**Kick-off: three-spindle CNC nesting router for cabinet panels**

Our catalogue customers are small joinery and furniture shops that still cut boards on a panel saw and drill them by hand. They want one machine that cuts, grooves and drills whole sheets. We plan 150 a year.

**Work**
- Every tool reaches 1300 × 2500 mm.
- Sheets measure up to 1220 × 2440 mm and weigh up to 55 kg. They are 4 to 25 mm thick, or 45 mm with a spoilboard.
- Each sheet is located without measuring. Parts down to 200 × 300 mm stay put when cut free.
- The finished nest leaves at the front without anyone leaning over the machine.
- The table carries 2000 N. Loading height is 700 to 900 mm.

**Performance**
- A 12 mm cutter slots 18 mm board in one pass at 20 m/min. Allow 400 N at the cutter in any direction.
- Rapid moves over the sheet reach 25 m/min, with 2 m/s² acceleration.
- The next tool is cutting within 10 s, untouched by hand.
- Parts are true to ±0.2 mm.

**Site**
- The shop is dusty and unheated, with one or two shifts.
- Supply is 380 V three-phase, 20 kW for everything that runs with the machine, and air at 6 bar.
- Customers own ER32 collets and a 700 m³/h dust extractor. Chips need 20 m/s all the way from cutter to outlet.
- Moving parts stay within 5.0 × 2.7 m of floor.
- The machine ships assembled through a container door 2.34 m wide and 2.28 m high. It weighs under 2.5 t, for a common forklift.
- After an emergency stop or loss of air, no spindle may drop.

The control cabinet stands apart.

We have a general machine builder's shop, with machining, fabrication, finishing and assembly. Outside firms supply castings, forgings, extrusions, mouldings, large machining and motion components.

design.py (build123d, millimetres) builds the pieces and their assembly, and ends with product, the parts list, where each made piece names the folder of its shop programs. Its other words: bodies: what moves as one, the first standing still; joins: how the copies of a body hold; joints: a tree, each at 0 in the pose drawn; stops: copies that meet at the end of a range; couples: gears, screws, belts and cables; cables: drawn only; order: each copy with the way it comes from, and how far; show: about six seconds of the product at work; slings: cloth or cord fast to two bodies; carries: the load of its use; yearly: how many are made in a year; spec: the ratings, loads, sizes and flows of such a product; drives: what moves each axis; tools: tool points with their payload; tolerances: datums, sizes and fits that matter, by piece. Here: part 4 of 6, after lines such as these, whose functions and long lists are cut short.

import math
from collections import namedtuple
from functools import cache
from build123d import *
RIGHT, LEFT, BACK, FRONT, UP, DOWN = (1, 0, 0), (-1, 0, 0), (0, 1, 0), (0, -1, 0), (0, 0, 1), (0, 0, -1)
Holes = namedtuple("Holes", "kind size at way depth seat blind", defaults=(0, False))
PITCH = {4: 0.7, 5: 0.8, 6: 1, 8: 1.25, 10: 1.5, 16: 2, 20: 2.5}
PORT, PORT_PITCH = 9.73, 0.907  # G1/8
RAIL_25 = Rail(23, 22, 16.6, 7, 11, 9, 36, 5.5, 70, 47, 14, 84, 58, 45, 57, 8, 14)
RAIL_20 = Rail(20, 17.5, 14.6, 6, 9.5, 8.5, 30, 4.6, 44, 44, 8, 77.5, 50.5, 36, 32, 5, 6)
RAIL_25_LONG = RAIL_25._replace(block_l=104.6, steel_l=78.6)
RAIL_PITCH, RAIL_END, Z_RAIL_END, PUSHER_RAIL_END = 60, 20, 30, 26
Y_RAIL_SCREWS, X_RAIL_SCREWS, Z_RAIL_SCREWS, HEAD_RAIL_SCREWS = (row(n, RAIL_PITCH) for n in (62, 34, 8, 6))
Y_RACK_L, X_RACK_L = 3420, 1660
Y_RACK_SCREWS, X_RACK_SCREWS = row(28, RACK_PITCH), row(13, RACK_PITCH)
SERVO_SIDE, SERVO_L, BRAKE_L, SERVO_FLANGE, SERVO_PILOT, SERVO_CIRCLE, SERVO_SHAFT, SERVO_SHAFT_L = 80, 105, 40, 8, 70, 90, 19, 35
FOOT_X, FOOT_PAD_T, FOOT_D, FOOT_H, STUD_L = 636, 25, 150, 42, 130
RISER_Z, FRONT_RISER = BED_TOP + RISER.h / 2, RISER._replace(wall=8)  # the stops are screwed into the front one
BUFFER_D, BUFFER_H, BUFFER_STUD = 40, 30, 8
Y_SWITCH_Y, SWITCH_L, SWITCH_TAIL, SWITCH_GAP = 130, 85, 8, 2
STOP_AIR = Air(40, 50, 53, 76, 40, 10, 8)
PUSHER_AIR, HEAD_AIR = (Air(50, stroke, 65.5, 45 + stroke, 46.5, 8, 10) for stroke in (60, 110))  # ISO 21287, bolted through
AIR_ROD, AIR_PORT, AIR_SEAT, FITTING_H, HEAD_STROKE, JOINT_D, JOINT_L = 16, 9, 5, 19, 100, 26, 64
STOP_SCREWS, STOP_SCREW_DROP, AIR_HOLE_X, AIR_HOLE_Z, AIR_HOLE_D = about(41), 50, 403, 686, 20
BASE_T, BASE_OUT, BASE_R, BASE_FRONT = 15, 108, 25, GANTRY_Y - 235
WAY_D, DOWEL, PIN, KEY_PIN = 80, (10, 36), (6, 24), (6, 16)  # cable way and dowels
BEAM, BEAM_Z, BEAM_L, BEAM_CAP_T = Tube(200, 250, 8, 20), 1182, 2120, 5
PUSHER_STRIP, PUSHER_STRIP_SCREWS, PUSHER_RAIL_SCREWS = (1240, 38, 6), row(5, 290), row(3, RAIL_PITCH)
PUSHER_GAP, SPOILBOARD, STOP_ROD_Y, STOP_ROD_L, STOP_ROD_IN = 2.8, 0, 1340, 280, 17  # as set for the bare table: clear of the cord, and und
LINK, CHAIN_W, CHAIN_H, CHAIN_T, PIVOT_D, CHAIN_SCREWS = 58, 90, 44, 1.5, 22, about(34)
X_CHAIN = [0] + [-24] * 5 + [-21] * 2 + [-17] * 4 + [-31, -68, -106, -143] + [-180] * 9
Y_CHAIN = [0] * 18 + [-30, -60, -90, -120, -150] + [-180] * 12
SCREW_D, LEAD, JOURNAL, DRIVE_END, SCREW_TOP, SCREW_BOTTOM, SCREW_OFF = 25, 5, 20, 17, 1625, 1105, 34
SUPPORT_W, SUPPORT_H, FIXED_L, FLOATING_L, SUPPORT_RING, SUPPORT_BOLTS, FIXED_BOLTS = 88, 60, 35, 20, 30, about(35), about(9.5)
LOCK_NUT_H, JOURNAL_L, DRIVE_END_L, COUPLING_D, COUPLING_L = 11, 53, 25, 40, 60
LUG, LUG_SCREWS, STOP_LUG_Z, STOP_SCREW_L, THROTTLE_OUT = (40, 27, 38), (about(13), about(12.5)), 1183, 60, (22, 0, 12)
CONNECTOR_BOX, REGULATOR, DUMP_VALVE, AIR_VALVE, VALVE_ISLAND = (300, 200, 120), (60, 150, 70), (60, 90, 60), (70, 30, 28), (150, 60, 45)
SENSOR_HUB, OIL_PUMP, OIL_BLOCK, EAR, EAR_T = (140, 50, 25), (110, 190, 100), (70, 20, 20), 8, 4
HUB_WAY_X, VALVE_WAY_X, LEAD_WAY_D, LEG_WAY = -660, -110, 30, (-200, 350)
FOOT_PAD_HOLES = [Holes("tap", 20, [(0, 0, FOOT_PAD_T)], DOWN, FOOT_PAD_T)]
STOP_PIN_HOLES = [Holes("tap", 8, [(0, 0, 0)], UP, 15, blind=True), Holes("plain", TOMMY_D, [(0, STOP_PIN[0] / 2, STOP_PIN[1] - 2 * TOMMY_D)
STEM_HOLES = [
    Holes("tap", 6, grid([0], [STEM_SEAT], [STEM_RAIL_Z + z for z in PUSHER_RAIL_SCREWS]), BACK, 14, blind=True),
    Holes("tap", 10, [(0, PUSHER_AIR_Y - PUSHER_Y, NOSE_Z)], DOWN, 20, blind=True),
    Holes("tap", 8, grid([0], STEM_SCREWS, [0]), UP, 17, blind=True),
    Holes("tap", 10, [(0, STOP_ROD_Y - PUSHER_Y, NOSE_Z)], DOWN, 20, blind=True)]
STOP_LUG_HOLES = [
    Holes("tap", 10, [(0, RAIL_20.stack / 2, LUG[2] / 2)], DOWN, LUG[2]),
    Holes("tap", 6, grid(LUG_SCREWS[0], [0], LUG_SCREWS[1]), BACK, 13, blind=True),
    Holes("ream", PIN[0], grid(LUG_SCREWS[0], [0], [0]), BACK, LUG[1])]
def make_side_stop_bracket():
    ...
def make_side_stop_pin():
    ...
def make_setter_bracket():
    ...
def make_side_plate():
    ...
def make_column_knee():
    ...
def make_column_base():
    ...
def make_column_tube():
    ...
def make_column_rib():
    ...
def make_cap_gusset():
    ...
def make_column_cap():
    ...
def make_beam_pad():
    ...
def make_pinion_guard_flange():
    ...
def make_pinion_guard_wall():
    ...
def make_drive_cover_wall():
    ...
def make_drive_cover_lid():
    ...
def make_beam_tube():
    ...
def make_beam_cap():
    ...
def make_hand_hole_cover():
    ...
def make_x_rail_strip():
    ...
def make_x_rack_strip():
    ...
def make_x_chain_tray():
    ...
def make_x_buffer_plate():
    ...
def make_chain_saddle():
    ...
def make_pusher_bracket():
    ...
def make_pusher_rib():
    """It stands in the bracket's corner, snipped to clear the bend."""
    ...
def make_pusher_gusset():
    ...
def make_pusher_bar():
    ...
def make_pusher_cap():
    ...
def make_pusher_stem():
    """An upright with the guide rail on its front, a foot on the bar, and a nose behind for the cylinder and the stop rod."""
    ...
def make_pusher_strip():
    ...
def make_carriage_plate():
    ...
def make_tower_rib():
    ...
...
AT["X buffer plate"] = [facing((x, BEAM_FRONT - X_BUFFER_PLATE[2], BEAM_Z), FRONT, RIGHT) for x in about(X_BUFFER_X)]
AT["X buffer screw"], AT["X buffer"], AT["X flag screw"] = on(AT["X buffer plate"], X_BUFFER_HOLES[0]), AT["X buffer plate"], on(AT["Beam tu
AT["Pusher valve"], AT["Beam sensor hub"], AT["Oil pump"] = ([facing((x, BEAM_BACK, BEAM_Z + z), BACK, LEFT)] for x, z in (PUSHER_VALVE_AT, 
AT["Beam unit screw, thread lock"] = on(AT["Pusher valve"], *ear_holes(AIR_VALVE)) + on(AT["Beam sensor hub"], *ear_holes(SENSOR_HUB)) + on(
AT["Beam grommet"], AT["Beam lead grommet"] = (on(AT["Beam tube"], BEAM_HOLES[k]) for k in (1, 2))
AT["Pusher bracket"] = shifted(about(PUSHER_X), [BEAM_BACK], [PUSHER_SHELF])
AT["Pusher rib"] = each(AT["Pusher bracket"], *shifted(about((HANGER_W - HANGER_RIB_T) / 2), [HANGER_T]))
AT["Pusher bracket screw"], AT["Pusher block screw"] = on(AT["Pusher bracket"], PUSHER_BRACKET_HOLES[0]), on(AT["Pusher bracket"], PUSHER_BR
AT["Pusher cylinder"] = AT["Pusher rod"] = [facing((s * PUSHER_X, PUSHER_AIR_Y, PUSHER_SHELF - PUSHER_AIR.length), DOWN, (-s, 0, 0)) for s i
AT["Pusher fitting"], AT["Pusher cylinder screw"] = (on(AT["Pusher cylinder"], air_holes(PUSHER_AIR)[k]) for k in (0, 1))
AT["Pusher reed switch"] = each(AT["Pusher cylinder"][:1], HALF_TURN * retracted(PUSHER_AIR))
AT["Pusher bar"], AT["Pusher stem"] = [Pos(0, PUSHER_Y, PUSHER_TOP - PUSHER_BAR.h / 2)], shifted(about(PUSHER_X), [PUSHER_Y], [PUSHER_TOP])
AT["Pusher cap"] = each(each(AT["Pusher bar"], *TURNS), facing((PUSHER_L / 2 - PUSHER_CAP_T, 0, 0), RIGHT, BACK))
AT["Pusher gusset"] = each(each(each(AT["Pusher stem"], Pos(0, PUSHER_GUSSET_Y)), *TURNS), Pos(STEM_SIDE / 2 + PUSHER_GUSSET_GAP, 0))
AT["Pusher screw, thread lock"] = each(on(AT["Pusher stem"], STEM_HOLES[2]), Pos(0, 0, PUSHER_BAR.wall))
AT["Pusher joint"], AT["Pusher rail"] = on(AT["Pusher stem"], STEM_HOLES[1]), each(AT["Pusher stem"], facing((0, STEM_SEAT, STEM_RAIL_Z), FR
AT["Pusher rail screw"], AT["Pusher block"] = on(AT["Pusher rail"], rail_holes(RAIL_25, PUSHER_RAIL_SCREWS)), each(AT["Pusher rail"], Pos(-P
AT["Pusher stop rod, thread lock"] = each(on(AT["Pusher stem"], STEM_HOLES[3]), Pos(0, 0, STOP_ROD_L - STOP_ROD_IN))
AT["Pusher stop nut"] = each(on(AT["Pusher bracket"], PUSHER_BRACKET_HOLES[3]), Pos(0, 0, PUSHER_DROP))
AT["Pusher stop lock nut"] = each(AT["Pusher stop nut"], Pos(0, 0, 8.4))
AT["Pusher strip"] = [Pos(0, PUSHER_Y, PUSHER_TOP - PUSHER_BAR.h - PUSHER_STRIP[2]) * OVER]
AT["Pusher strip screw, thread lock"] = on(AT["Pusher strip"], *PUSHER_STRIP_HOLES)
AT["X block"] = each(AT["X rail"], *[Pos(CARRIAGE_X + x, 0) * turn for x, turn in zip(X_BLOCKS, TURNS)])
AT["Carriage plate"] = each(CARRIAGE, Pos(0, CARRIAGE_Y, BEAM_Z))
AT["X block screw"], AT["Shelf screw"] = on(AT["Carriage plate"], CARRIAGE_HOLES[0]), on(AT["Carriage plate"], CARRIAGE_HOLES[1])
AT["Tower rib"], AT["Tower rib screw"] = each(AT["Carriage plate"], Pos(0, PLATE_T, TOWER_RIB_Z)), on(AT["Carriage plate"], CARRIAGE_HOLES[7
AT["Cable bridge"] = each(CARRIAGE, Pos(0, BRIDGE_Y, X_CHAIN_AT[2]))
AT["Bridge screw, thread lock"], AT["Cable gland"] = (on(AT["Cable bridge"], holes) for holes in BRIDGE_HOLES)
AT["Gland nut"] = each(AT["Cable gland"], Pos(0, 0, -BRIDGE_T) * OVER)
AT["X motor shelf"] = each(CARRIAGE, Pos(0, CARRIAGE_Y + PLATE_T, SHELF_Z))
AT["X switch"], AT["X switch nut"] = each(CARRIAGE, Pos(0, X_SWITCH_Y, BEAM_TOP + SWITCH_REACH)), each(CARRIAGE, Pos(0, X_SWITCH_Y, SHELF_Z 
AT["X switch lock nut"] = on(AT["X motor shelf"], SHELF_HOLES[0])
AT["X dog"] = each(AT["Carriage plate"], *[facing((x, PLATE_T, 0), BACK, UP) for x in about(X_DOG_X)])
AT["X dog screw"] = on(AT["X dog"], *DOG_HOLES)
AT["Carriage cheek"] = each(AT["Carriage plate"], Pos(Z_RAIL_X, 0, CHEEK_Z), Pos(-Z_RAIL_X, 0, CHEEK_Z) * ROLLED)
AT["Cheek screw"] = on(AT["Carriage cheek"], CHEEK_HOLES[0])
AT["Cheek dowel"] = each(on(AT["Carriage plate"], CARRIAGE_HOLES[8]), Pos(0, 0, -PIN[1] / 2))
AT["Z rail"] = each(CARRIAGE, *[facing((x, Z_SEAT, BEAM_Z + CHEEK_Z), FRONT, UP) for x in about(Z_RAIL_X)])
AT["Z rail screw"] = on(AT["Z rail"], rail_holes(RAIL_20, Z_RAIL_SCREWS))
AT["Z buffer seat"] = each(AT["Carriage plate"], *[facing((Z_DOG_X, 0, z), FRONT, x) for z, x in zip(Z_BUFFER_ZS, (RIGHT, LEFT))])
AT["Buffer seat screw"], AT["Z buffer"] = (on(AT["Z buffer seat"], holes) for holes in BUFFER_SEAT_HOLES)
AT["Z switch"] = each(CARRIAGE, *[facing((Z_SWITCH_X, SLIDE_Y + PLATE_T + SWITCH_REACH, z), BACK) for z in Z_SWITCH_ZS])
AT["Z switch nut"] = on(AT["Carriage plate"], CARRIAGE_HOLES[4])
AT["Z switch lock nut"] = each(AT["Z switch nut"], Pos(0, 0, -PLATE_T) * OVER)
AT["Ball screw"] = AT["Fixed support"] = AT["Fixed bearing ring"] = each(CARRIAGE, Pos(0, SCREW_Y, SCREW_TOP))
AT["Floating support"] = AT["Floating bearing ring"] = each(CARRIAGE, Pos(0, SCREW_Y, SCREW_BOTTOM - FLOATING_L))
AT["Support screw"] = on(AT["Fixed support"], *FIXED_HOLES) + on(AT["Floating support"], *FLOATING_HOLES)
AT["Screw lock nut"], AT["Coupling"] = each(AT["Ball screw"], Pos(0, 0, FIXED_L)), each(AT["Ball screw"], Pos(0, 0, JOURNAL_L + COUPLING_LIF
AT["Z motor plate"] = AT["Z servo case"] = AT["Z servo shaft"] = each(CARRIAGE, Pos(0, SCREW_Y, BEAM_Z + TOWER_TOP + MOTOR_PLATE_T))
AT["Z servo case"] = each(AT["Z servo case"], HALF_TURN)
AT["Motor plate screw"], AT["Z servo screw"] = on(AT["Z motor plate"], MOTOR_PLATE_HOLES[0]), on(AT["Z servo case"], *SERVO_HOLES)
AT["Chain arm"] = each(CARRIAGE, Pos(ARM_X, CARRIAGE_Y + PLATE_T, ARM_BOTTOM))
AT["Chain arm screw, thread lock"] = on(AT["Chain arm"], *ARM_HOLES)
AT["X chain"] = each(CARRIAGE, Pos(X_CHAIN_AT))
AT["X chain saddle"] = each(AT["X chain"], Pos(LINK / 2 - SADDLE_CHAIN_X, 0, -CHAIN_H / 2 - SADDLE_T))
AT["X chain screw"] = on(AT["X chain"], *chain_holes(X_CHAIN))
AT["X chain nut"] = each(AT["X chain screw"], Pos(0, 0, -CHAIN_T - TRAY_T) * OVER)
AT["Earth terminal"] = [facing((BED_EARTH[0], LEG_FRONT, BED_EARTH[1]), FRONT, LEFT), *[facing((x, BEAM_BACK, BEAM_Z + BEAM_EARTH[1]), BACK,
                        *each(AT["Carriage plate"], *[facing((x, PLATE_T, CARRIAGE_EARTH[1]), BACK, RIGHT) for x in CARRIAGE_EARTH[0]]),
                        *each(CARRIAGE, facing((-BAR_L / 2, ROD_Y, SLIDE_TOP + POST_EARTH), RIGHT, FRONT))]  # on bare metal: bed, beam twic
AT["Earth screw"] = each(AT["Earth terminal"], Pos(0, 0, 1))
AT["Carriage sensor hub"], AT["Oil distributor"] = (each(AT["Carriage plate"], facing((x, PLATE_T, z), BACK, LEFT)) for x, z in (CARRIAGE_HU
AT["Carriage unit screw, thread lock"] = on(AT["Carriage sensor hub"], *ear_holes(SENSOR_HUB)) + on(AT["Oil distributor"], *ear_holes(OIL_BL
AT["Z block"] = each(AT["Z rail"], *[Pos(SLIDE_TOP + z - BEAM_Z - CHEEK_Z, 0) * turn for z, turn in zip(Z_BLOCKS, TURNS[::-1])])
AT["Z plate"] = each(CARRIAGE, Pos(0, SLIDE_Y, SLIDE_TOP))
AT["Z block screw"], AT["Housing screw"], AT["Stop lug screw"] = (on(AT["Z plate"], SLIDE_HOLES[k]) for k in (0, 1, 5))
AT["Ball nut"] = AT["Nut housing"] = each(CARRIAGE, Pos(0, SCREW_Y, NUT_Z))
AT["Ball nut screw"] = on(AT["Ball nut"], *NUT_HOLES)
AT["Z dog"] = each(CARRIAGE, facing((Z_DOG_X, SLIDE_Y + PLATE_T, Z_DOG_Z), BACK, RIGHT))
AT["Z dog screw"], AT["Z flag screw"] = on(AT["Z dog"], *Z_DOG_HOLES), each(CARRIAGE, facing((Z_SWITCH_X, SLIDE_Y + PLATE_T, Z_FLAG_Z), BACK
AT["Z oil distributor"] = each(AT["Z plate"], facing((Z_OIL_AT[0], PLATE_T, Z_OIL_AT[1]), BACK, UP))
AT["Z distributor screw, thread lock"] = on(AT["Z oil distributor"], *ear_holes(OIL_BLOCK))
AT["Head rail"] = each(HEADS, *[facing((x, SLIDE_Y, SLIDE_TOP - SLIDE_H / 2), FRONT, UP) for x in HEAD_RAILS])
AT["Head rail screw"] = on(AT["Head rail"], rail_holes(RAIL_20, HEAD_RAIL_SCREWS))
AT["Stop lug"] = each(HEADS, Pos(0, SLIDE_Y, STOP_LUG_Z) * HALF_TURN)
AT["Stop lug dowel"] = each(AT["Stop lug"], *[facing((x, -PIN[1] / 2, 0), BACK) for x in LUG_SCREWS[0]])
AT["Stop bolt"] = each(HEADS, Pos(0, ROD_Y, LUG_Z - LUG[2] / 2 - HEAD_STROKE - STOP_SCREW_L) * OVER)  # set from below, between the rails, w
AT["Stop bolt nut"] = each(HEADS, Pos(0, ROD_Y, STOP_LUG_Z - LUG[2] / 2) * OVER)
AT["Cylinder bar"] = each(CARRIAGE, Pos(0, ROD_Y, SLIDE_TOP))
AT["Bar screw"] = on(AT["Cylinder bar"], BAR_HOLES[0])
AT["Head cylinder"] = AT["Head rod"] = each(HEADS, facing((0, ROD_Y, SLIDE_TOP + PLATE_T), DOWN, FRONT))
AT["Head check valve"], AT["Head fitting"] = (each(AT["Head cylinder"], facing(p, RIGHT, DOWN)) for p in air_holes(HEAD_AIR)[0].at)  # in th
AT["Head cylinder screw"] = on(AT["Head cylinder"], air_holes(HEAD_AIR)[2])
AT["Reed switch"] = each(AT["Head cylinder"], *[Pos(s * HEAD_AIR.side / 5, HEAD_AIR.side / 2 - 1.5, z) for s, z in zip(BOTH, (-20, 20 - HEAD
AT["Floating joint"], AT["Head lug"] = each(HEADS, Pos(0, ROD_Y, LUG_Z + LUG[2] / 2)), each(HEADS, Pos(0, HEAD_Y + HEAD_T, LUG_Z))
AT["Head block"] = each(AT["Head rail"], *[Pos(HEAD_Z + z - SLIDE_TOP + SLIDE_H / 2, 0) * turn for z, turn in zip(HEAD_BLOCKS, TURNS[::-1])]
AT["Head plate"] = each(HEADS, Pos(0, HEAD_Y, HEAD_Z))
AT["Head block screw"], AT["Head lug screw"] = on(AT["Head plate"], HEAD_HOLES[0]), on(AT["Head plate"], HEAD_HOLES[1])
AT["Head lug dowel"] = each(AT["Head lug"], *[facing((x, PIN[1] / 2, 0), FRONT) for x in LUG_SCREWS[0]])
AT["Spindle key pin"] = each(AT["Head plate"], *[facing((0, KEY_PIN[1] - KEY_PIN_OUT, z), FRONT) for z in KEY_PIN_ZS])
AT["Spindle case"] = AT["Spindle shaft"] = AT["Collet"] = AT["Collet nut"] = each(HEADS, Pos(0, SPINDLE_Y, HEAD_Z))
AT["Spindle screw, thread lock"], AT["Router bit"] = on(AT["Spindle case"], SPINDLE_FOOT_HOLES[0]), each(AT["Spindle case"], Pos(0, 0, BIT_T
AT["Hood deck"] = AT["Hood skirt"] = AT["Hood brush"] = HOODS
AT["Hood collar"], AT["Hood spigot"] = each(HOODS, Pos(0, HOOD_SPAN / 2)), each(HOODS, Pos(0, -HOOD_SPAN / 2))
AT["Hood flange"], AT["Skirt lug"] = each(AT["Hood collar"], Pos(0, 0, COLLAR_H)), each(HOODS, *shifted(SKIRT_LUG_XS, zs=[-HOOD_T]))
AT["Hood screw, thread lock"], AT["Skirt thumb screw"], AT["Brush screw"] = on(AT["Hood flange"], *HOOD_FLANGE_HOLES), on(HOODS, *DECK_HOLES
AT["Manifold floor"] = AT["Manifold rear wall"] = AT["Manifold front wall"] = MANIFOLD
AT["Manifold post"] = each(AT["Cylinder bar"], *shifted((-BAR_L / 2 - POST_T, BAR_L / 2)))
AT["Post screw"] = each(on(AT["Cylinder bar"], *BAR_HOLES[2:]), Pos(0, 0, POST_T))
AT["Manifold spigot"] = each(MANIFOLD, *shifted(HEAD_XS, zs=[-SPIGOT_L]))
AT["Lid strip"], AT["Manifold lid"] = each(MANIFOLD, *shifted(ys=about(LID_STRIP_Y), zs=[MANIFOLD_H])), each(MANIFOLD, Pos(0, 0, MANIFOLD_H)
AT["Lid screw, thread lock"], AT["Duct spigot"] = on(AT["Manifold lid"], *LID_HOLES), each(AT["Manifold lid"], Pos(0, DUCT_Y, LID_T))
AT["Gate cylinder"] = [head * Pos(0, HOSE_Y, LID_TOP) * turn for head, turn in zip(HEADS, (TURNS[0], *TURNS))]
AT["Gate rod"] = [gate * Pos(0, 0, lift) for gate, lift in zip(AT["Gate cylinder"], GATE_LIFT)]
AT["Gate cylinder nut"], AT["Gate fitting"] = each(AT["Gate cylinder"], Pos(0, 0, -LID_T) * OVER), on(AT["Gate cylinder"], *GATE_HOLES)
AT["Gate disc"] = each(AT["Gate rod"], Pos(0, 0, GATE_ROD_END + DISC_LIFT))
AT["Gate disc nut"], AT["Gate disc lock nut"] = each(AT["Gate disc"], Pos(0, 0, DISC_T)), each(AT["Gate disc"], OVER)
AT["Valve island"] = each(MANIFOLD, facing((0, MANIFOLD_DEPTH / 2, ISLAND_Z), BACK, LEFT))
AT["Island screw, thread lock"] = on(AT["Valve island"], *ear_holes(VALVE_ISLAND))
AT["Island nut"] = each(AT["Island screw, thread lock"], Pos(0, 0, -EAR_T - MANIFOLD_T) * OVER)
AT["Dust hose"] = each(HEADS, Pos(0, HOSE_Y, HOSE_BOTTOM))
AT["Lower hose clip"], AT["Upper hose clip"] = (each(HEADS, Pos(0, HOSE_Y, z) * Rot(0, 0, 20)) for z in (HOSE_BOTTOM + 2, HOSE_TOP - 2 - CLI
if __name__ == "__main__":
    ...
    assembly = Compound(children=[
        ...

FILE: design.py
        *[place * make_side_stop_bracket() for place in AT["Side stop bracket"]],  # Side stop bracket
        *[place * make_side_stop_pin() for place in AT["Side stop pin"]],  # Side stop pin
        *[place * make_set_screw(8, 25) for place in AT["Side stop stud, thread lock"]],  # Side stop stud, thread lock
        *[place * make_reed_switch() for place in AT["Stop reed switch"]],  # Stop reed switch
        *[place * make_boxed_unit(CONNECTOR_BOX, 5, 2) for place in AT["Connector box"]],  # Connector box
        *[place * make_boxed_unit(REGULATOR, 1) for place in AT["Air regulator"]],  # Air regulator
        *[place * make_boxed_unit(DUMP_VALVE, 1) for place in AT["Air dump valve"]],  # Air dump valve
        *[place * make_boxed_unit(AIR_VALVE, 3) for place in AT["Stop valve"]],  # Stop valve
        *[place * make_tool_setter() for place in AT["Tool setter"]],  # Tool setter
        *[place * make_setter_bracket() for place in AT["Setter bracket"]],  # Setter bracket
        *[place * make_cap_screw(4, 20) for place in AT["Setter screw"]],  # Setter screw
        *[place * make_grommet(AIR_HOLE_D, FRONT_RISER.wall) for place in AT["Riser grommet"]],  # Riser grommet
        *[place * make_grommet(LEAD_WAY_D, BEAM.wall) for place in AT["Leg grommet"]],  # Leg grommet
        *[place * make_cap_screw(5, 10) for place in AT["Connector box screw"]],  # Connector box screw
        *[place * make_cap_screw(5, 10) for place in AT["Stop valve screw"]],  # Stop valve screw
        *[place * make_block(RAIL_25) for place in AT["Y block"]],  # Y block
        *[place * make_side_plate() for place in AT["Side plate"]],  # Side plate
        *[place * make_cap_screw(8, 25) for place in AT["Y block screw"]],  # Y block screw
        *[place * make_boxed_unit(OIL_BLOCK, 5) for place in AT["Y oil distributor"]],  # Y oil distributor
        *[place * make_cap_screw(5, 16) for place in AT["Y distributor screw, thread lock"]],  # Y distributor screw, thread lock
        *[place * make_column_knee() for place in AT["Column knee"]],  # Column knee
        *[place * make_column_base() for place in AT["Column base"]],  # Column base
        *[place * make_column_tube() for place in AT["Column tube"]],  # Column tube
        *[place * make_column_rib() for place in AT["Column rib"]],  # Column rib
        *[place * make_cap_gusset() for place in AT["Cap gusset"]],  # Cap gusset
        *[place * make_column_cap() for place in AT["Column cap"]],  # Column cap
        *[place * make_beam_pad() for place in AT["Beam pad"]],  # Beam pad
        *[place * make_washer(16) for place in AT["Beam washer"]],  # Beam washer
        *[place * make_hex_bolt(16, 40) for place in AT["Beam bolt"]],  # Beam bolt
        *[place * make_dowel(*DOWEL) for place in AT["Beam dowel"]],  # Beam dowel
        *[place * make_grommet(WAY_D, BASE_T) for place in AT["Column grommet"]],  # Column grommet
        *[place * make_drive_cover_lid() for place in AT["Drive cover lid"]],  # Drive cover lid
        *[place * make_drive_cover_wall() for place in AT["Drive cover wall"]],  # Drive cover wall
        *[place * make_button_screw(5, 20) for place in AT["Drive cover screw"]],  # Drive cover screw
        *[place * make_proximity_switch() for place in AT["Y switch"]],  # Y switch
        *[place * make_nut(12, 6) for place in AT["Y switch nut"]],  # Y switch nut
        *[place * make_nut(12, 6) for place in AT["Y switch lock nut"]],  # Y switch lock nut
        *[place * make_pinion() for place in AT["Pinion"]],  # Pinion
        *[place * make_end_washer() for place in AT["Pinion washer"]],  # Pinion washer
        *[place * make_hex_bolt(8, 20) for place in AT["Pinion end screw, thread lock"]],  # Pinion end screw, thread lock
        *[place * make_reducer_case() for place in AT["Reducer case"]],  # Reducer case
        *[place * make_reducer_output() for place in AT["Reducer output"]],  # Reducer output
        *[place * make_reducer_input() for place in AT["Reducer input"]],  # Reducer input
        *[place * make_washer(6) for place in AT["Reducer washer"]],  # Reducer washer
        *[place * make_hex_bolt(6, 40) for place in AT["Reducer screw, thread lock"]],  # Reducer screw, thread lock
        *[place * make_pinion_guard_flange() for place in AT["Pinion guard flange"]],  # Pinion guard flange
        *[place * make_pinion_guard_wall() for place in AT["Pinion guard wall"]],  # Pinion guard wall
        *[place * make_pinion_oiler() for place in AT["Pinion oiler"]],  # Pinion oiler
        *[place * make_nut(6, 3) for place in AT["Oiler nut"]],  # Oiler nut
        *[place * make_servo_case(SERVO_L) for place in AT["Servo case"]],  # Servo case
        *[place * make_servo_shaft() for place in AT["Servo shaft"]],  # Servo shaft
        *[place * make_cap_screw(6, 20) for place in AT["Servo screw"]],  # Servo screw
        *[place * make_chain_saddle() for place in AT["Y chain saddle"]],  # Y chain saddle
        *[place * make_cap_screw(5, 30) for place in AT["Saddle screw"]],  # Saddle screw
        *[place * make_lock_nut() for place in AT["Saddle nut"]],  # Saddle nut
        *[place * make_chain(tuple(Y_CHAIN)) for place in AT["Y chain"]],  # Y chain
        *[place * make_button_screw(5, 12) for place in AT["Y chain screw"]],  # Y chain screw
        *[place * make_lock_nut() for place in AT["Y chain nut"]],  # Y chain nut
        *[place * make_beam_tube() for place in AT["Beam tube"]],  # Beam tube
        *[place * make_beam_cap() for place in AT["Beam cap"]],  # Beam cap
        *[place * make_hand_hole_cover() for place in AT["Hand hole cover"]],  # Hand hole cover
        *[place * make_button_screw(5, 8) for place in AT["Hand hole screw, thread lock"]],  # Hand hole screw, thread lock
        *[place * make_x_rail_strip() for place in AT["X rail strip"]],  # X rail strip
        *[place * make_rail(RAIL_25, len(X_RAIL_SCREWS)) for place in AT["X rail"]],  # X rail
        *[place * make_x_rack_strip() for place in AT["X rack strip"]],  # X rack strip
        *[place * make_rack(X_RACK_L, len(X_RACK_SCREWS)) for place in AT["X rack"]],  # X rack
        *[place * make_cap_screw(6, 25) for place in AT["X rail screw"]],  # X rail screw
        *[place * make_cap_screw(6, 20) for place in AT["X rack screw"]],  # X rack screw
        *[place * make_x_chain_tray() for place in AT["X chain tray"]],  # X chain tray
        *[place * make_x_buffer_plate() for place in AT["X buffer plate"]],  # X buffer plate
        *[place * make_countersunk_screw(6, 16) for place in AT["X buffer screw"]],  # X buffer screw
        *[place * make_buffer() for place in AT["X buffer"]],  # X buffer
        *[place * make_cap_screw(8, 16) for place in AT["X flag screw"]],  # X flag screw
        *[place * make_boxed_unit(AIR_VALVE, 3) for place in AT["Pusher valve"]],  # Pusher valve
        *[place * make_boxed_unit(SENSOR_HUB, 8) for place in AT["Beam sensor hub"]],  # Beam sensor hub
        *[place * make_boxed_unit(OIL_PUMP, 1) for place in AT["Oil pump"]],  # Oil pump
        *[place * make_cap_screw(5, 10) for place in AT["Beam unit screw, thread lock"]],  # Beam unit screw, thread lock
        *[place * make_grommet(WAY_D, BEAM.wall) for place in AT["Beam grommet"]],  # Beam grommet
        *[place * make_grommet(LEAD_WAY_D, BEAM.wall) for place in AT["Beam lead grommet"]],  # Beam lead grommet
        *[place * make_pusher_bracket() for place in AT["Pusher bracket"]],  # Pusher bracket
        *[place * make_pusher_rib() for place in AT["Pusher rib"]],  # Pusher rib
        *[place * make_cap_screw(8, 20) for place in AT["Pusher bracket screw"]],  # Pusher bracket screw
        *[place * make_cap_screw(8, 20) for place in AT["Pusher block screw"]],  # Pusher block screw
        *[place * make_air_body(PUSHER_AIR) for place in AT["Pusher cylinder"]],  # Pusher cylinder
        *[place * make_air_rod(PUSHER_AIR) for place in AT["Pusher rod"]],  # Pusher rod
        *[place * make_air_fitting(PORT, 13, FITTING_H, 6) for place in AT["Pusher fitting"]],  # Pusher fitting
        *[place * make_cap_screw(6, 110) for place in AT["Pusher cylinder screw"]],  # Pusher cylinder screw
        *[place * make_reed_switch() for place in AT["Pusher reed switch"]],  # Pusher reed switch
        *[place * make_pusher_bar() for place in AT["Pusher bar"]],  # Pusher bar
        *[place * make_pusher_stem() for place in AT["Pusher stem"]],  # Pusher stem
        *[place * make_pusher_cap() for place in AT["Pusher cap"]],  # Pusher cap
        *[place * make_pusher_gusset() for place in AT["Pusher gusset"]],  # Pusher gusset
        *[place * make_cap_screw(8, 20) for place in AT["Pusher screw, thread lock"]],  # Pusher screw, thread lock
        *[place * make_floating_joint() for place in AT["Pusher joint"]],  # Pusher joint
        *[place * make_rail(RAIL_25, len(PUSHER_RAIL_SCREWS), PUSHER_RAIL_END) for place in AT["Pusher rail"]],  # Pusher rail
        *[place * make_cap_screw(6, 25) for place in AT["Pusher rail screw"]],  # Pusher rail screw
        *[place * make_block(RAIL_25_LONG) for place in AT["Pusher block"]],  # Pusher block
        *[place * make_threaded_rod(10, STOP_ROD_L) for place in AT["Pusher stop rod, thread lock"]],  # Pusher stop rod, thread lock
        *[place * make_nut(10, 8.4) for place in AT["Pusher stop nut"]],  # Pusher stop nut
        *[place * make_nut(10, 5) for place in AT["Pusher stop lock nut"]],  # Pusher stop lock nut
        *[place * make_pusher_strip() for place in AT["Pusher strip"]],  # Pusher strip
        *[place * make_countersunk_screw(5, 12) for place in AT["Pusher strip screw, thread lock"]],  # Pusher strip screw, thread lock
        *[place * make_block(RAIL_25) for place in AT["X block"]],  # X block
        *[place * make_carriage_plate() for place in AT["Carriage plate"]],  # Carriage plate
        *[place * make_cap_screw(8, 25) for place in AT["X block screw"]],  # X block screw
        *[place * make_cap_screw(8, 25) for place in AT["Shelf screw"]],  # Shelf screw
        *[place * make_tower_rib() for place in AT["Tower rib"]],  # Tower rib
        *[place * make_cap_screw(8, 30) for place in AT["Tower rib screw"]],  # Tower rib screw
        *[place * make_cable_bridge() for place in AT["Cable bridge"]],  # Cable bridge
        *[place * make_cap_screw(5, 12) for place in AT["Bridge screw, thread lock"]],  # Bridge screw, thread lock
        *[place * make_cable_gland() for place in AT["Cable gland"]],  # Cable gland
        *[place * make_gland_nut() for place in AT["Gland nut"]],  # Gland nut
        *[place * make_x_motor_shelf() for place in AT["X motor shelf"]],  # X motor shelf
        *[place * make_proximity_switch() for place in AT["X switch"]],  # X switch
        *[place * make_nut(12, 6) for place in AT["X switch nut"]],  # X switch nut
        *[place * make_nut(12, 6) for place in AT["X switch lock nut"]],  # X switch lock nut
        *[place * make_buffer_dog() for place in AT["X dog"]],  # X dog
        *[place * make_cap_screw(6, 40) for place in AT["X dog screw"]],  # X dog screw
        *[place * make_carriage_cheek() for place in AT["Carriage cheek"]],  # Carriage cheek
        *[place * make_cap_screw(6, 40) for place in AT["Cheek screw"]],  # Cheek screw
        *[place * make_dowel(*PIN) for place in AT["Cheek dowel"]],  # Cheek dowel
        *[place * make_rail(RAIL_20, len(Z_RAIL_SCREWS), Z_RAIL_END) for place in AT["Z rail"]],  # Z rail
        *[place * make_cap_screw(5, 20) for place in AT["Z rail screw"]],  # Z rail screw
        *[place * make_buffer_seat() for place in AT["Z buffer seat"]],  # Z buffer seat
        *[place * make_cap_screw(6, 50) for place in AT["Buffer seat screw"]],  # Buffer seat screw
        *[place * make_buffer() for place in AT["Z buffer"]],  # Z buffer
        *[place * make_proximity_switch() for place in AT["Z switch"]],  # Z switch
        *[place * make_nut(12, 6) for place in AT["Z switch nut"]],  # Z switch nut
        *[place * make_nut(12, 6) for place in AT["Z switch lock nut"]],  # Z switch lock nut
        *[place * make_ball_screw() for place in AT["Ball screw"]],  # Ball screw
        *[place * make_screw_support(FIXED_L) for place in AT["Fixed support"]],  # Fixed support
        *[place * make_support_ring(FIXED_L) for place in AT["Fixed bearing ring"]],  # Fixed bearing ring
        *[place * make_screw_support(FLOATING_L) for place in AT["Floating support"]],  # Floating support
        *[place * make_support_ring(FLOATING_L) for place in AT["Floating bearing ring"]],  # Floating bearing ring
        *[place * make_cap_screw(8, 65) for place in AT["Support screw"]],  # Support screw
        *[place * make_screw_lock_nut() for place in AT["Screw lock nut"]],  # Screw lock nut
        *[place * make_coupling() for place in AT["Coupling"]],  # Coupling
        *[place * make_z_motor_plate() for place in AT["Z motor plate"]],  # Z motor plate
        *[place * make_servo_case(SERVO_L + BRAKE_L) for place in AT["Z servo case"]],  # Z servo case
        *[place * make_servo_shaft() for place in AT["Z servo shaft"]],  # Z servo shaft
        *[place * make_cap_screw(8, 25) for place in AT["Motor plate screw"]],  # Motor plate screw
        *[place * make_cap_screw(6, 20) for place in AT["Z servo screw"]],  # Z servo screw
        *[place * make_chain_arm() for place in AT["Chain arm"]],  # Chain arm
        *[place * make_cap_screw(8, 25) for place in AT["Chain arm screw, thread lock"]],  # Chain arm screw, thread lock
        *[place * make_chain(tuple(X_CHAIN)) for place in AT["X chain"]],  # X chain
        *[place * make_chain_saddle() for place in AT["X chain saddle"]],  # X chain saddle
        *[place * make_button_screw(5, 12) for place in AT["X chain screw"]],  # X chain screw
        *[place * make_lock_nut() for place in AT["X chain nut"]],  # X chain nut
        *[place * make_ring_terminal() for place in AT["Earth terminal"]],  # Earth terminal
        *[place * make_cap_screw(6, 8) for place in AT["Earth screw"]],  # Earth screw
        *[place * make_boxed_unit(SENSOR_HUB, 8) for place in AT["Carriage sensor hub"]],  # Carriage sensor hub
        *[place * make_boxed_unit(OIL_BLOCK, 5) for place in AT["Oil distributor"]],  # Oil distributor
        *[place * make_cap_screw(5, 16) for place in AT["Carriage unit screw, thread lock"]],  # Carriage unit screw, thread lock
        *[place * make_block(RAIL_20) for place in AT["Z block"]],  # Z block
        *[place * make_z_plate() for place in AT["Z plate"]],  # Z plate
        *[place * make_cap_screw(5, 16) for place in AT["Z block screw"]],  # Z block screw
        *[place * make_cap_screw(8, 25) for place in AT["Housing screw"]],  # Housing screw
        *[place * make_cap_screw(6, 20) for place in AT["Stop lug screw"]],  # Stop lug screw
        *[place * make_ball_nut() for place in AT["Ball nut"]],  # Ball nut
        *[place * make_nut_housing() for place in AT["Nut housing"]],  # Nut housing
        *[place * make_cap_screw(6, 20) for place in AT["Ball nut screw"]],  # Ball nut screw
        *[place * make_z_dog() for place in AT["Z dog"]],  # Z dog
        *[place * make_cap_screw(6, 50) for place in AT["Z dog screw"]],  # Z dog screw
        *[place * make_cap_screw(8, 16) for place in AT["Z flag screw"]],  # Z flag screw
        *[place * make_boxed_unit(OIL_BLOCK, 5) for place in AT["Z oil distributor"]],  # Z oil distributor
        *[place * make_cap_screw(5, 16) for place in AT["Z distributor screw, thread lock"]],  # Z distributor screw, thread lock
        *[place * make_rail(RAIL_20, len(HEAD_RAIL_SCREWS)) for place in AT["Head rail"]],  # Head rail
        *[place * make_cap_screw(5, 20) for place in AT["Head rail screw"]],  # Head rail screw
        *[place * make_stop_lug() for place in AT["Stop lug"]],  # Stop lug
        *[place * make_dowel(*PIN) for place in AT["Stop lug dowel"]],  # Stop lug dowel
        *[place * make_set_screw(10, STOP_SCREW_L) for place in AT["Stop bolt"]],  # Stop bolt
        *[place * make_nut(10, 8.4) for place in AT["Stop bolt nut"]],  # Stop bolt nut
        *[place * make_cylinder_bar() for place in AT["Cylinder bar"]],  # Cylinder bar

        *[place * make_cap_screw(8, 25) for place in AT["Bar screw"]],  # Bar screw
        *[place * make_air_body(HEAD_AIR) for place in AT["Head cylinder"]],  # Head cylinder
        *[place * make_air_rod(HEAD_AIR) for place in AT["Head rod"]],  # Head rod
        *[place * make_throttle() for place in AT["Head fitting"]],  # Head fitting
        *[place * make_check_valve() for place in AT["Head check valve"]],  # Head check valve
        *[place * make_cap_screw(6, 160) for place in AT["Head cylinder screw"]],  # Head cylinder screw
        *[place * make_reed_switch() for place in AT["Reed switch"]],  # Reed switch
        *[place * make_floating_joint() for place in AT["Floating joint"]],  # Floating joint
        *[place * make_head_lug() for place in AT["Head lug"]],  # Head lug
        *[place * make_block(RAIL_20) for place in AT["Head block"]],  # Head block
        *[place * make_head_plate() for place in AT["Head plate"]],  # Head plate
        *[place * make_cap_screw(5, 16) for place in AT["Head block screw"]],  # Head block screw
        *[place * make_cap_screw(6, 20) for place in AT["Head lug screw"]],  # Head lug screw
        *[place * make_dowel(*PIN) for place in AT["Head lug dowel"]],  # Head lug dowel
        *[place * make_dowel(*KEY_PIN) for place in AT["Spindle key pin"]],  # Spindle key pin
        *[place * make_spindle_case() for place in AT["Spindle case"]],  # Spindle case
        *[place * make_spindle_shaft() for place in AT["Spindle shaft"]],  # Spindle shaft
        *[place * make_collet() for place in AT["Collet"]],  # Collet
        *[place * make_collet_nut() for place in AT["Collet nut"]],  # Collet nut
        *[place * make_cap_screw(8, 25) for place in AT["Spindle screw, thread lock"]],  # Spindle screw, thread lock
        *[place * make_router_bit() for place in AT["Router bit"]],  # Router bit
        *[place * make_hood_deck() for place in AT["Hood deck"]],  # Hood deck
        *[place * make_hood_skirt() for place in AT["Hood skirt"]],  # Hood skirt
        *[place * make_hood_brush() for place in AT["Hood brush"]],  # Hood brush
        *[place * make_hood_collar() for place in AT["Hood collar"]],  # Hood collar
        *[place * make_hood_flange() for place in AT["Hood flange"]],  # Hood flange
        *[place * make_cap_screw(6, 20) for place in AT["Hood screw, thread lock"]],  # Hood screw, thread lock
        *[place * make_skirt_lug() for place in AT["Skirt lug"]],  # Skirt lug
        *[place * make_thumb_screw() for place in AT["Skirt thumb screw"]],  # Skirt thumb screw
        *[place * make_hose_spigot() for place in AT["Hood spigot"]],  # Hood spigot
        *[place * make_button_screw(4, 6) for place in AT["Brush screw"]],  # Brush screw
        *[place * make_manifold_floor() for place in AT["Manifold floor"]],  # Manifold floor
        *[place * make_manifold_rear_wall() for place in AT["Manifold rear wall"]],  # Manifold rear wall
        *[place * make_manifold_front_wall() for place in AT["Manifold front wall"]],  # Manifold front wall
        *[place * make_manifold_post() for place in AT["Manifold post"]],  # Manifold post
        *[place * make_cap_screw(8, 20) for place in AT["Post screw"]],  # Post screw
        *[place * make_hose_spigot() for place in AT["Manifold spigot"]],  # Manifold spigot
        *[place * make_lid_strip() for place in AT["Lid strip"]],  # Lid strip
        *[place * make_manifold_lid() for place in AT["Manifold lid"]],  # Manifold lid
        *[place * make_cap_screw(4, 10) for place in AT["Lid screw, thread lock"]],  # Lid screw, thread lock
        *[place * make_duct_spigot() for place in AT["Duct spigot"]],  # Duct spigot
        *[place * make_gate_cylinder() for place in AT["Gate cylinder"]],  # Gate cylinder
        *[place * make_gate_rod() for place in AT["Gate rod"]],  # Gate rod
        *[place * make_nut(16, 8) for place in AT["Gate cylinder nut"]],  # Gate cylinder nut
        *[place * make_air_fitting(5, 8, 14, 4) for place in AT["Gate fitting"]],  # Gate fitting
        *[place * make_gate_disc() for place in AT["Gate disc"]],  # Gate disc
        *[place * make_nut(6, 3) for place in AT["Gate disc nut"]],  # Gate disc nut
        *[place * make_nut(6, 3) for place in AT["Gate disc lock nut"]],  # Gate disc lock nut
        *[place * make_boxed_unit(VALVE_ISLAND, 6) for place in AT["Valve island"]],  # Valve island
        *[place * make_cap_screw(5, 12) for place in AT["Island screw, thread lock"]],  # Island screw, thread lock
        *[place * make_nut(5, 4.7) for place in AT["Island nut"]],  # Island nut
        *[place * make_dust_hose() for place in AT["Dust hose"]],  # Dust hose
        *[place * make_hose_clip() for place in AT["Lower hose clip"]],  # Lower hose clip
        *[place * make_hose_clip() for place in AT["Upper hose clip"]],  # Upper hose clip
    ])


# What the pieces are made of, or bought as

STEEL, STRONG_STEEL, SHEET_STEEL, ALLOY, PROFILE = "mild steel S235", "structural steel S355", "steel DC01", "aluminium 6061-T6", "aluminium 6063-T6"
WHITE, PURPLE, TABLE_GREY, CYLINDER_BEIGE, HOSE_GREY = "#e8e6dc paint", "#4f2a66 paint", "#76767a plastic", "#d2cdb2 paint", "#d6d0ce plastic"


def tapped(holes, pitch=None):
    return [{"male": False, "d": h.size, "pitch": pitch or PITCH.get(h.size, PORT_PITCH), "from": p, "to": tuple(Vector(p) + Vector(h.way) * h.depth)} for h in holes if h.kind == "tap" for p in h.at]


def made(folder, material=STEEL, finish=WHITE, holes=()):
    return {"folder": folder, "material": material, "finish": finish, **({"threads": tapped(holes)} if holes else {})}


def screw(name, finish="blackened steel"):
    return {"bought": name, "finish": finish}


def unit(name, material, finish, grams, holes=(), male=(), pitch=None):
    """male: diameter, pitch, and the z of both ends of each outside thread."""
    threads = tapped(holes, pitch) + [{"male": True, "d": male[0], "pitch": male[1], "from": (0, 0, a), "to": (0, 0, b)} for a, b in zip(male[2::2], male[3::2])]
    return {"bought": name, "material": material, "finish": finish, "grams": grams, **({"threads": threads} if threads else {})}


def rail_unit(name, rail, screws, end=RAIL_END):
    return unit(name, "bearing steel", "ground steel", round((2 * screws[-1] + 2 * end) * (3.21 if rail is RAIL_25 else 2.21)))


def grommet(hole, grams):
    return unit(f"open grommet for a {hole} hole", "rubber EPDM", "black rubber", grams)


def chain_unit(headings):
    return {**unit(f"cable chain {CHAIN_H} x {CHAIN_W}, pitch {LINK}, {len(headings)} links, with steel end brackets and strain-relief combs", "PA6", "black plastic", 20 * len(headings)), "flexible": True}


Y_GUIDE, X_GUIDE = (f"profile rail and carriage 25, flanged, {n} long, 26.5 kN" for n in (3700, 2020))
PUSHER_GUIDE = "profile rail and carriage 25, long flanged, 172 long, 32.7 kN"
Z_GUIDE, HEAD_GUIDE = (f"profile rail and carriage 20, standard, {n} long, 17.8 kN" for n in (480, 340))
RACK_SET = "helical rack and pinion set, module 1.5, 30 teeth, hardened and ground"  # each run is one piece, not butted lengths
REDUCER = "planetary reducer 10:1, frame 90, square flange, 80 N m, radial load 3250 N, with clamp hub"
SERVO = "AC servo motor 750 W, 220 V 4.8 A, 2.4 N m, peak 7.2 N m, 3000 rpm, with 17-bit encoder"
Z_SERVO = SERVO + " and 24 V spring brake 3.2 N m"
BALL_SCREW = "ball screw and nut 25 x 5, thread 520 long, 16.9 kN"
FIXED_UNIT, FLOATING_UNIT = "screw support BK20 with paired angular contact ball bearings 7004", "screw support BF20 with ball bearing 6004"
SPINDLE = "air-cooled spindle motor 6 kW, 380 V 12.8 A, 2.78 N m, 18000 rpm, ER32, bearings 7008C and 7002C, with fan and thermistor"
STOP_UNIT = "compact air cylinder 40 x 50, non-rotating rod, magnetic piston, 754 N at 6 bar"
PUSHER_UNIT, HEAD_UNIT = (f"compact air cylinder ISO 21287, 50 x {air.stroke}, magnetic piston, 1178 N at 6 bar" for air in (PUSHER_AIR, HEAD_AIR))
GATE_UNIT = "round air cylinder 16 x 40, through rod with stroke-setting cap, 104 N at 6 bar"
DUST_HOSE = "dust hose 100 bore, antistatic polyurethane on a spring wire helix, with cuffs"  # the helix's ends are bared and clipped to the bare spigots
CORD, TAPE = "foam sealing cord 8 x 8", "acrylic foam bonding tape 25 x 1.5"
FOOT_UNIT = "machine levelling foot 150 with M20 stud, 1500 kg"
FITTING = unit("push-in pneumatic fitting G1/8, 6 mm tube, straight, 10 bar", "brass", "nickel", 14, male=(PORT, PORT_PITCH, -0.6 * PORT, 0))
BUFFER = unit("polyurethane buffer 40 x 30 with M8 stud", "TPU", "#b5b04a plastic", 55, male=(8, 1.25, -BUFFER_STUD, 0))
SWITCH = unit("inductive proximity switch M12 x 1, 24 V, 4 mm", "brass", "nickel", 45, male=(12, 1, 0, SWITCH_L))
FLOATING_JOINT = unit("floating joint M10 for a cylinder rod", "steel", "zinc steel", 190, male=(10, 1.5, -18, 0, JOINT_L, JOINT_L + 14))
HOSE_CLIP = unit("worm drive hose clip 90 to 110", "stainless steel", "stainless steel", 35)
REED_SWITCH = unit("reed switch 24 V for a cylinder groove, with clamp clip", "PA6", "black plastic", 1)
OIL_DISTRIBUTOR = unit("oil distributor with five metering outlets and a through port for 4 mm tube, spare ones plugged", "brass", "brass", 190)
GLAND = "cable gland M20 x 1.5, cable 7 to 13 mm, nylon, IP68"

PIECES = {
    "Bed tube": made("bed_tube"),
    "Bed end plate": made("bed_end_plate"),
    "Cross tube": made("cross_tube"),
    "Leg plate": made("leg_plate"),
    "Middle leg plate": made("middle_leg_plate"),
    "Leg side": made("leg_side"),
    "Leg floor": made("leg_floor"),
    "Foot pad": made("foot_pad", STEEL, WHITE, FOOT_PAD_HOLES),
    "Foot": unit(FOOT_UNIT, "cast iron", "#2c6a4e paint", 2900),
    "Foot stud": unit(FOOT_UNIT, "steel", "zinc steel", 370, male=(20, 2.5, 27, STUD_L)),
    "Foot nut": screw("ISO4032 M20", "zinc steel"),
    "Front riser": made("front_riser"),
    "Riser": made("riser"),
    "Riser cap": made("riser_cap"),
    "Table bearer": made("table_bearer"),
    "Y rail": rail_unit(Y_GUIDE, RAIL_25, Y_RAIL_SCREWS),
    "Y rack": unit(RACK_SET, "steel C45", "blackened steel", 9580),
    "Y rail strip": made("y_rail_strip"),
    "Y rack strip": made("y_rack_strip"),
    "Y rail screw": screw("ISO4762 M6x25"),
    "Y rack screw": screw("ISO4762 M6x20"),
    "Vacuum header": made("vacuum_header"),
    "Header cap": made("header_cap"),
    "Header outlet": made("header_outlet"),
    "Zone valve": unit("vacuum zone valve DN 40, solenoid 24 V DC 10 W, with an O-ring in its flange", "PVC", "dark grey plastic", 700),
    "Zone valve screw": screw("ISO4762 M6x16"),
    "Vacuum pipe": made("vacuum_pipe", "PVC", "grey plastic"),
    "Pipe seal": unit("self-adhesive foam sealing ring 50 x 40 x 4", "foam", "black rubber", 1),  # squeezed by a quarter
    "Y chain tray": made("y_chain_tray"),
    "Rail guard": made("rail_guard", SHEET_STEEL, PURPLE),
    "Guard screw, thread lock": screw("ISO7380 M5x12", "zinc steel"),
    "Y buffer bracket": made("y_buffer_bracket", STRONG_STEEL, PURPLE),
    "Y bracket screw, thread lock": screw("ISO4762 M8x20"),
    "Y buffer": BUFFER,
    "Y flag screw": screw("ISO4762 M8x16"),
    "End table panel": made("end_table_panel", "phenolic laminate", TABLE_GREY),
    "Middle table panel": made("middle_table_panel", "phenolic laminate", TABLE_GREY),
    "Table screw": screw("ISO10642 M6x35"),
    "Zone gasket": unit(CORD, "foam", "black rubber", 27),
    "Short zone gasket": unit(CORD, "foam", "black rubber", 24),
    "Middle zone gasket": unit(CORD, "foam", "black rubber", 28),
    "End trim": made("end_trim", PROFILE, "aluminium"),
    "Side trim": made("side_trim", PROFILE, "aluminium"),
    "End trim tape": unit(TAPE, "foam", "grey rubber", 15),
    "Side trim tape": unit(TAPE, "foam", "grey rubber", 30),
    "Workpiece": {**unit("melamine-faced MDF sheet 1220 x 1290 x 18, routed for six doors", "MDF", "#dcdad8 plastic", 20000), "inside": "#c9955c paint", "prop": True},
    "Stop bracket": made("stop_bracket", ALLOY, "aluminium"),
    "Stop bracket screw": screw("ISO4762 M8x16"),
    "Stop cylinder screw": screw("ISO4762 M6x20"),
    "Stop cylinder": unit(STOP_UNIT, "aluminium", CYLINDER_BEIGE, 420, air_holes(STOP_AIR)),
    "Stop rod": unit(STOP_UNIT, "stainless steel", "chrome", 130, rod_holes(STOP_AIR)),
    "Stop fitting": FITTING,
    "Stop plate": made("stop_plate", ALLOY, "aluminium"),
    "Stop plate screw, thread lock": screw("ISO4762 M8x20"),
    "Side stop bracket": made("side_stop_bracket"),
    "Side stop pin": made("side_stop_pin", "stainless steel 304", "stainless steel", STOP_PIN_HOLES),
    "Side stop stud, thread lock": screw("ISO4026 M8x25"),
    "Stop reed switch": REED_SWITCH,
    "Connector box": unit("connector box with ten multipole sockets (3 spindles, 4 servos, 3 for 24 V and signals), fused terminals, earth bar and cable entry plates", "aluminium", "grey paint", 5200),
    "Air regulator": unit("air filter regulator G1/4, 6 bar, with gauge and pressure switch", "aluminium", "grey paint", 600),
    "Air dump valve": unit("pneumatic soft-start and dump valve 3/2, G1/4, solenoid 24 V DC 3 W, with silencer and lockable hand shut-off", "aluminium", "grey paint", 520),
    "Stop valve": unit("pneumatic solenoid valve 5/2, G1/8, 24 V DC 3 W, with throttles", "aluminium", "aluminium", 160),
    "Tool setter": unit("tool length sensor 24 V, on a lead", "steel", "stainless steel", 650),
    "Setter bracket": made("setter_bracket"),
    "Setter screw": screw("ISO4762 M4x20"),
    "Riser grommet": grommet(AIR_HOLE_D, 1),
    "Leg grommet": grommet(LEAD_WAY_D, 4),
    "Connector box screw": screw("ISO4762 M5x10"),
    "Stop valve screw": screw("ISO4762 M5x10"),
    "Y block": unit(Y_GUIDE, "bearing steel", "ground steel", 590, block_holes(RAIL_25)),
    "Side plate": made("side_plate"),
    "Y block screw": screw("ISO4762 M8x25"),
    "Y oil distributor": OIL_DISTRIBUTOR,
    "Y distributor screw, thread lock": screw("ISO4762 M5x16"),
    "Column knee": made("column_knee"),
    "Column base": made("column_base"),
    "Column tube": made("column_tube"),
    "Column rib": made("column_rib"),
    "Cap gusset": made("cap_gusset"),
    "Column cap": made("column_cap"),
    "Beam pad": made("beam_pad"),
    "Beam washer": screw("ISO7089 M16", "zinc steel"),
    "Beam bolt": screw("ISO4017 M16x40", "zinc steel"),
    "Beam dowel": screw("ISO2338 10x36", "zinc steel"),
    "Column grommet": grommet(WAY_D, 30),
    "Drive cover lid": made("drive_cover_lid", STEEL, PURPLE),
    "Drive cover wall": made("drive_cover_wall", SHEET_STEEL, PURPLE),
    "Drive cover screw": screw("ISO7380 M5x20", "zinc steel"),
    "Y switch": SWITCH,
    "Y switch nut": screw("ISO4035 M12x1", "zinc steel"),
    "Y switch lock nut": screw("ISO4035 M12x1", "zinc steel"),
    "Pinion": unit(RACK_SET, "steel C45", "ground steel", 310),
    "Pinion washer": unit("extra large washer ISO 7094 M8, 28 x 3", "steel", "zinc steel", 13),
    "Pinion end screw, thread lock": screw("ISO4017 M8x20", "zinc steel"),
    "Reducer case": unit(REDUCER, "steel", "aluminium", 2600, REDUCER_HOLES),
    "Reducer output": unit(REDUCER, "steel", "bright steel", 540, SHAFT_END_HOLES),
    "Reducer input": unit(REDUCER, "steel", "bright steel", 250),
    "Reducer washer": screw("ISO7089 M6", "zinc steel"),
    "Reducer screw, thread lock": screw("ISO4017 M6x40", "zinc steel"),
    "Pinion guard flange": made("pinion_guard_flange", STEEL, PURPLE),
    "Pinion guard wall": made("pinion_guard_wall", SHEET_STEEL, PURPLE),
    "Pinion oiler": unit("felt oiler M6 for a rack pinion, 4 mm tube", "brass", "brass", 7, male=(6, 1, -8, 0)),
    "Oiler nut": screw("ISO4035 M6", "zinc steel"),
    "Servo case": unit(SERVO, "aluminium", "black paint", 2000),
    "Servo shaft": unit(SERVO, "steel", "bright steel", 290),
    "Servo screw": screw("ISO4762 M6x20"),
    "Y chain saddle": made("chain_saddle"),
    "Saddle screw": screw("ISO4762 M5x30"),
    "Saddle nut": screw("ISO7040 M5", "zinc steel"),
    "Y chain": chain_unit(Y_CHAIN),
    "Y chain screw": screw("ISO7380 M5x12", "zinc steel"),
    "Y chain nut": screw("ISO7040 M5", "zinc steel"),
    "Beam tube": made("beam_tube"),
    "Beam cap": made("beam_cap"),
    "Hand hole cover": made("hand_hole_cover", SHEET_STEEL),
    "Hand hole screw, thread lock": screw("ISO7380 M5x8", "zinc steel"),
    "X rail strip": made("x_rail_strip"),
    "X rail": rail_unit(X_GUIDE, RAIL_25, X_RAIL_SCREWS),
    "X rack strip": made("x_rack_strip"),
    "X rack": unit(RACK_SET, "steel C45", "ground steel", 4650),
    "X rail screw": screw("ISO4762 M6x25"),
    "X rack screw": screw("ISO4762 M6x20"),
    "X chain tray": made("x_chain_tray"),
    "X buffer plate": made("x_buffer_plate", STEEL, PURPLE),
    "X buffer screw": screw("ISO10642 M6x16"),
    "X buffer": BUFFER,
    "X flag screw": screw("ISO4762 M8x16"),
    "Pusher valve": unit("pneumatic solenoid valve 5/2, G1/8, 24 V DC 3 W, with throttles, and a pilot check valve on the lifting side", "aluminium", "aluminium", 220),
    "Beam sensor hub": unit("sensor and valve distribution box, 8 ports, 24 V 4 A", "PA6", "black plastic", 180),
    "Oil pump": unit("timed central oil pump 24 V 20 W with 1.5 litre tank and three outlets", "aluminium", "grey paint", 2400),
    "Beam unit screw, thread lock": screw("ISO4762 M5x10"),
    "Beam grommet": grommet(WAY_D, 18),
    "Beam lead grommet": grommet(LEAD_WAY_D, 4),
    "Pusher bracket": made("pusher_bracket", STEEL, "zinc steel"),
    "Pusher rib": made("pusher_rib", STEEL, "zinc steel"),
    "Pusher bracket screw": screw("ISO4762 M8x20"),
    "Pusher block screw": screw("ISO4762 M8x20"),
    "Pusher cylinder": unit(PUSHER_UNIT, "aluminium", CYLINDER_BEIGE, 820, air_holes(PUSHER_AIR)),

    "Pusher rod": unit(PUSHER_UNIT, "stainless steel", "chrome", 185, rod_holes(PUSHER_AIR)),
    "Pusher fitting": FITTING,
    "Pusher cylinder screw": screw("ISO4762 M6x110"),
    "Pusher reed switch": REED_SWITCH,
    "Pusher bar": made("pusher_bar"),
    "Pusher stem": made("pusher_stem", ALLOY, WHITE, STEM_HOLES),
    "Pusher cap": made("pusher_cap"),
    "Pusher gusset": made("pusher_gusset"),
    "Pusher screw, thread lock": screw("ISO4762 M8x20"),
    "Pusher joint": FLOATING_JOINT,
    "Pusher rail": rail_unit(PUSHER_GUIDE, RAIL_25, PUSHER_RAIL_SCREWS, PUSHER_RAIL_END),
    "Pusher rail screw": screw("ISO4762 M6x25"),
    "Pusher block": unit(PUSHER_GUIDE, "bearing steel", "ground steel", 800, block_holes(RAIL_25)),
    "Pusher stop rod, thread lock": screw("ROD M10x280", "zinc steel"),
    "Pusher stop nut": screw("ISO4032 M10", "zinc steel"),
    "Pusher stop lock nut": screw("ISO4035 M10", "zinc steel"),
    "Pusher strip": made("pusher_strip", "acetal (POM)", "white plastic"),
    "Pusher strip screw, thread lock": screw("ISO10642 M5x12"),
    "X block": unit(X_GUIDE, "bearing steel", "ground steel", 590, block_holes(RAIL_25)),
    "Carriage plate": made("carriage_plate", ALLOY, WHITE),
    "X block screw": screw("ISO4762 M8x25"),
    "Shelf screw": screw("ISO4762 M8x25"),
    "Tower rib": made("tower_rib", ALLOY, WHITE),
    "Tower rib screw": screw("ISO4762 M8x30"),
    "Cable bridge": made("cable_bridge", SHEET_STEEL, "black paint"),
    "Bridge screw, thread lock": screw("ISO4762 M5x12"),
    "Cable gland": unit(GLAND, "PA6", "black plastic", 13, male=(20, 1.5, -8, 0)),
    "Gland nut": unit("locknut M20 x 1.5 for a cable gland", "PA6", "black plastic", 2, [Holes("tap", 20, [(0, 0, 0)], UP, 6)], pitch=1.5),
    "X motor shelf": made("x_motor_shelf", ALLOY, WHITE),
    "X switch": SWITCH,
    "X switch nut": screw("ISO4035 M12x1", "zinc steel"),
    "X switch lock nut": screw("ISO4035 M12x1", "zinc steel"),
    "X dog": made("buffer_dog", ALLOY, "aluminium"),
    "X dog screw": screw("ISO4762 M6x40"),
    "Carriage cheek": made("carriage_cheek", ALLOY, WHITE),
    "Cheek screw": screw("ISO4762 M6x40"),
    "Cheek dowel": screw("ISO2338 6x24", "zinc steel"),
    "Z rail": rail_unit(Z_GUIDE, RAIL_20, Z_RAIL_SCREWS, Z_RAIL_END),
    "Z rail screw": screw("ISO4762 M5x20"),
    "Z buffer seat": made("buffer_seat", ALLOY, "aluminium"),
    "Buffer seat screw": screw("ISO4762 M6x50"),
    "Z buffer": BUFFER,
    "Z switch": SWITCH,
    "Z switch nut": screw("ISO4035 M12x1", "zinc steel"),
    "Z switch lock nut": screw("ISO4035 M12x1", "zinc steel"),
    "Ball screw": unit(BALL_SCREW, "bearing steel", "bright steel", 2100, male=(JOURNAL, 1, FIXED_L, JOURNAL_L)),
    "Fixed support": unit(FIXED_UNIT, "steel", "blackened steel", 1100),
    "Fixed bearing ring": unit(FIXED_UNIT, "bearing steel", "bright steel", 150),
    "Floating support": unit(FLOATING_UNIT, "steel", "blackened steel", 650),
    "Floating bearing ring": unit(FLOATING_UNIT, "bearing steel", "bright steel", 70),
    "Support screw": screw("ISO4762 M8x65"),
    "Screw lock nut": unit("bearing lock nut M20 x 1", "steel", "blackened steel", 50, [Holes("tap", JOURNAL, [(0, 0, 0)], UP, LOCK_NUT_H)], pitch=1),
    "Coupling": unit("jaw coupling 40 x 60 with clamp hubs, bores 17 and 19, 17 N m", "aluminium", "aluminium", 170),
    "Z motor plate": made("z_motor_plate", ALLOY, WHITE),
    "Z servo case": unit(Z_SERVO, "aluminium", "black paint", 2700),
    "Z servo shaft": unit(Z_SERVO, "steel", "bright steel", 290),
    "Motor plate screw": screw("ISO4762 M8x25"),
    "Z servo screw": screw("ISO4762 M6x20"),
    "Chain arm": made("chain_arm"),
    "Chain arm screw, thread lock": screw("ISO4762 M8x25"),
    "X chain": chain_unit(X_CHAIN),
    "X chain saddle": made("chain_saddle"),
    "X chain screw": screw("ISO7380 M5x12", "zinc steel"),
    "X chain nut": screw("ISO7040 M5", "zinc steel"),
    "Earth terminal": unit("earth ring terminal M6 for 6 mm2, with toothed ring", "copper", "tin", 3),
    "Earth screw": screw("ISO4762 M6x8", "zinc steel"),
    "Carriage sensor hub": unit("sensor and valve distribution box, 8 ports, 24 V 4 A", "PA6", "black plastic", 180),
    "Oil distributor": OIL_DISTRIBUTOR,
    "Carriage unit screw, thread lock": screw("ISO4762 M5x16"),
    "Z block": unit(Z_GUIDE, "bearing steel", "ground steel", 300, block_holes(RAIL_20)),
    "Z plate": made("z_plate", ALLOY, WHITE),
    "Z block screw": screw("ISO4762 M5x16"),
    "Housing screw": screw("ISO4762 M8x25"),
    "Stop lug screw": screw("ISO4762 M6x20"),
    "Ball nut": unit(BALL_SCREW, "bearing steel", "grey steel", 370),
    "Nut housing": made("nut_housing", ALLOY, "aluminium"),
    "Ball nut screw": screw("ISO4762 M6x20"),
    "Z dog": made("z_dog", ALLOY, "aluminium"),
    "Z dog screw": screw("ISO4762 M6x50"),
    "Z flag screw": screw("ISO4762 M8x16"),
    "Z oil distributor": OIL_DISTRIBUTOR,
    "Z distributor screw, thread lock": screw("ISO4762 M5x16"),
    "Head rail": rail_unit(HEAD_GUIDE, RAIL_20, HEAD_RAIL_SCREWS),
    "Head rail screw": screw("ISO4762 M5x20"),
    "Stop lug": made("stop_lug", ALLOY, "aluminium", STOP_LUG_HOLES),
    "Stop lug dowel": screw("ISO2338 6x24", "zinc steel"),
    "Stop bolt": screw("ISO4026 M10x60"),  # its flat tip is the head's stop
    "Stop bolt nut": screw("ISO4032 M10", "zinc steel"),
    "Cylinder bar": made("cylinder_bar", ALLOY, WHITE),
    "Bar screw": screw("ISO4762 M8x25"),
    "Head cylinder": unit(HEAD_UNIT, "aluminium", CYLINDER_BEIGE, 1120, air_holes(HEAD_AIR)),
    "Head rod": unit(HEAD_UNIT, "stainless steel", "chrome", 260, rod_holes(HEAD_AIR)),
    "Head fitting": unit("pneumatic meter-out throttle G1/8, swivel elbow for 6 mm tube, with lock nut, 10 bar", "brass", "nickel", 24, male=(PORT, PORT_PITCH, -0.6 * PORT, 0)),  # set to 100 mm/s
    "Head check valve": unit("pneumatic meter-out throttle G1/8 with pilot check valve and hand vent, metal swivel elbow for 6 mm tube, 4 mm pilot tube, 10 bar", "brass", "nickel", 70, male=(PORT, PORT_PITCH, -0.6 * PORT, 0)),  # set to 100 mm/s
    "Head cylinder screw": unit("through bolt M6 x 160 with socket head, as sold with the cylinder", "steel", "zinc steel", 38, male=(6, 1, -160, -136)),
    "Reed switch": REED_SWITCH,
    "Floating joint": FLOATING_JOINT,
    "Head lug": made("head_lug", "steel C45", "blackened steel"),
    "Head block": unit(HEAD_GUIDE, "bearing steel", "ground steel", 300, block_holes(RAIL_20)),
    "Head plate": made("head_plate", ALLOY, WHITE),
    "Head block screw": screw("ISO4762 M5x16"),
    "Head lug screw": screw("ISO4762 M6x20"),
    "Head lug dowel": screw("ISO2338 6x24", "zinc steel"),
    "Spindle key pin": screw("ISO2338 6x16", "zinc steel"),
    "Spindle case": unit(SPINDLE, "aluminium", "aluminium", 10200),
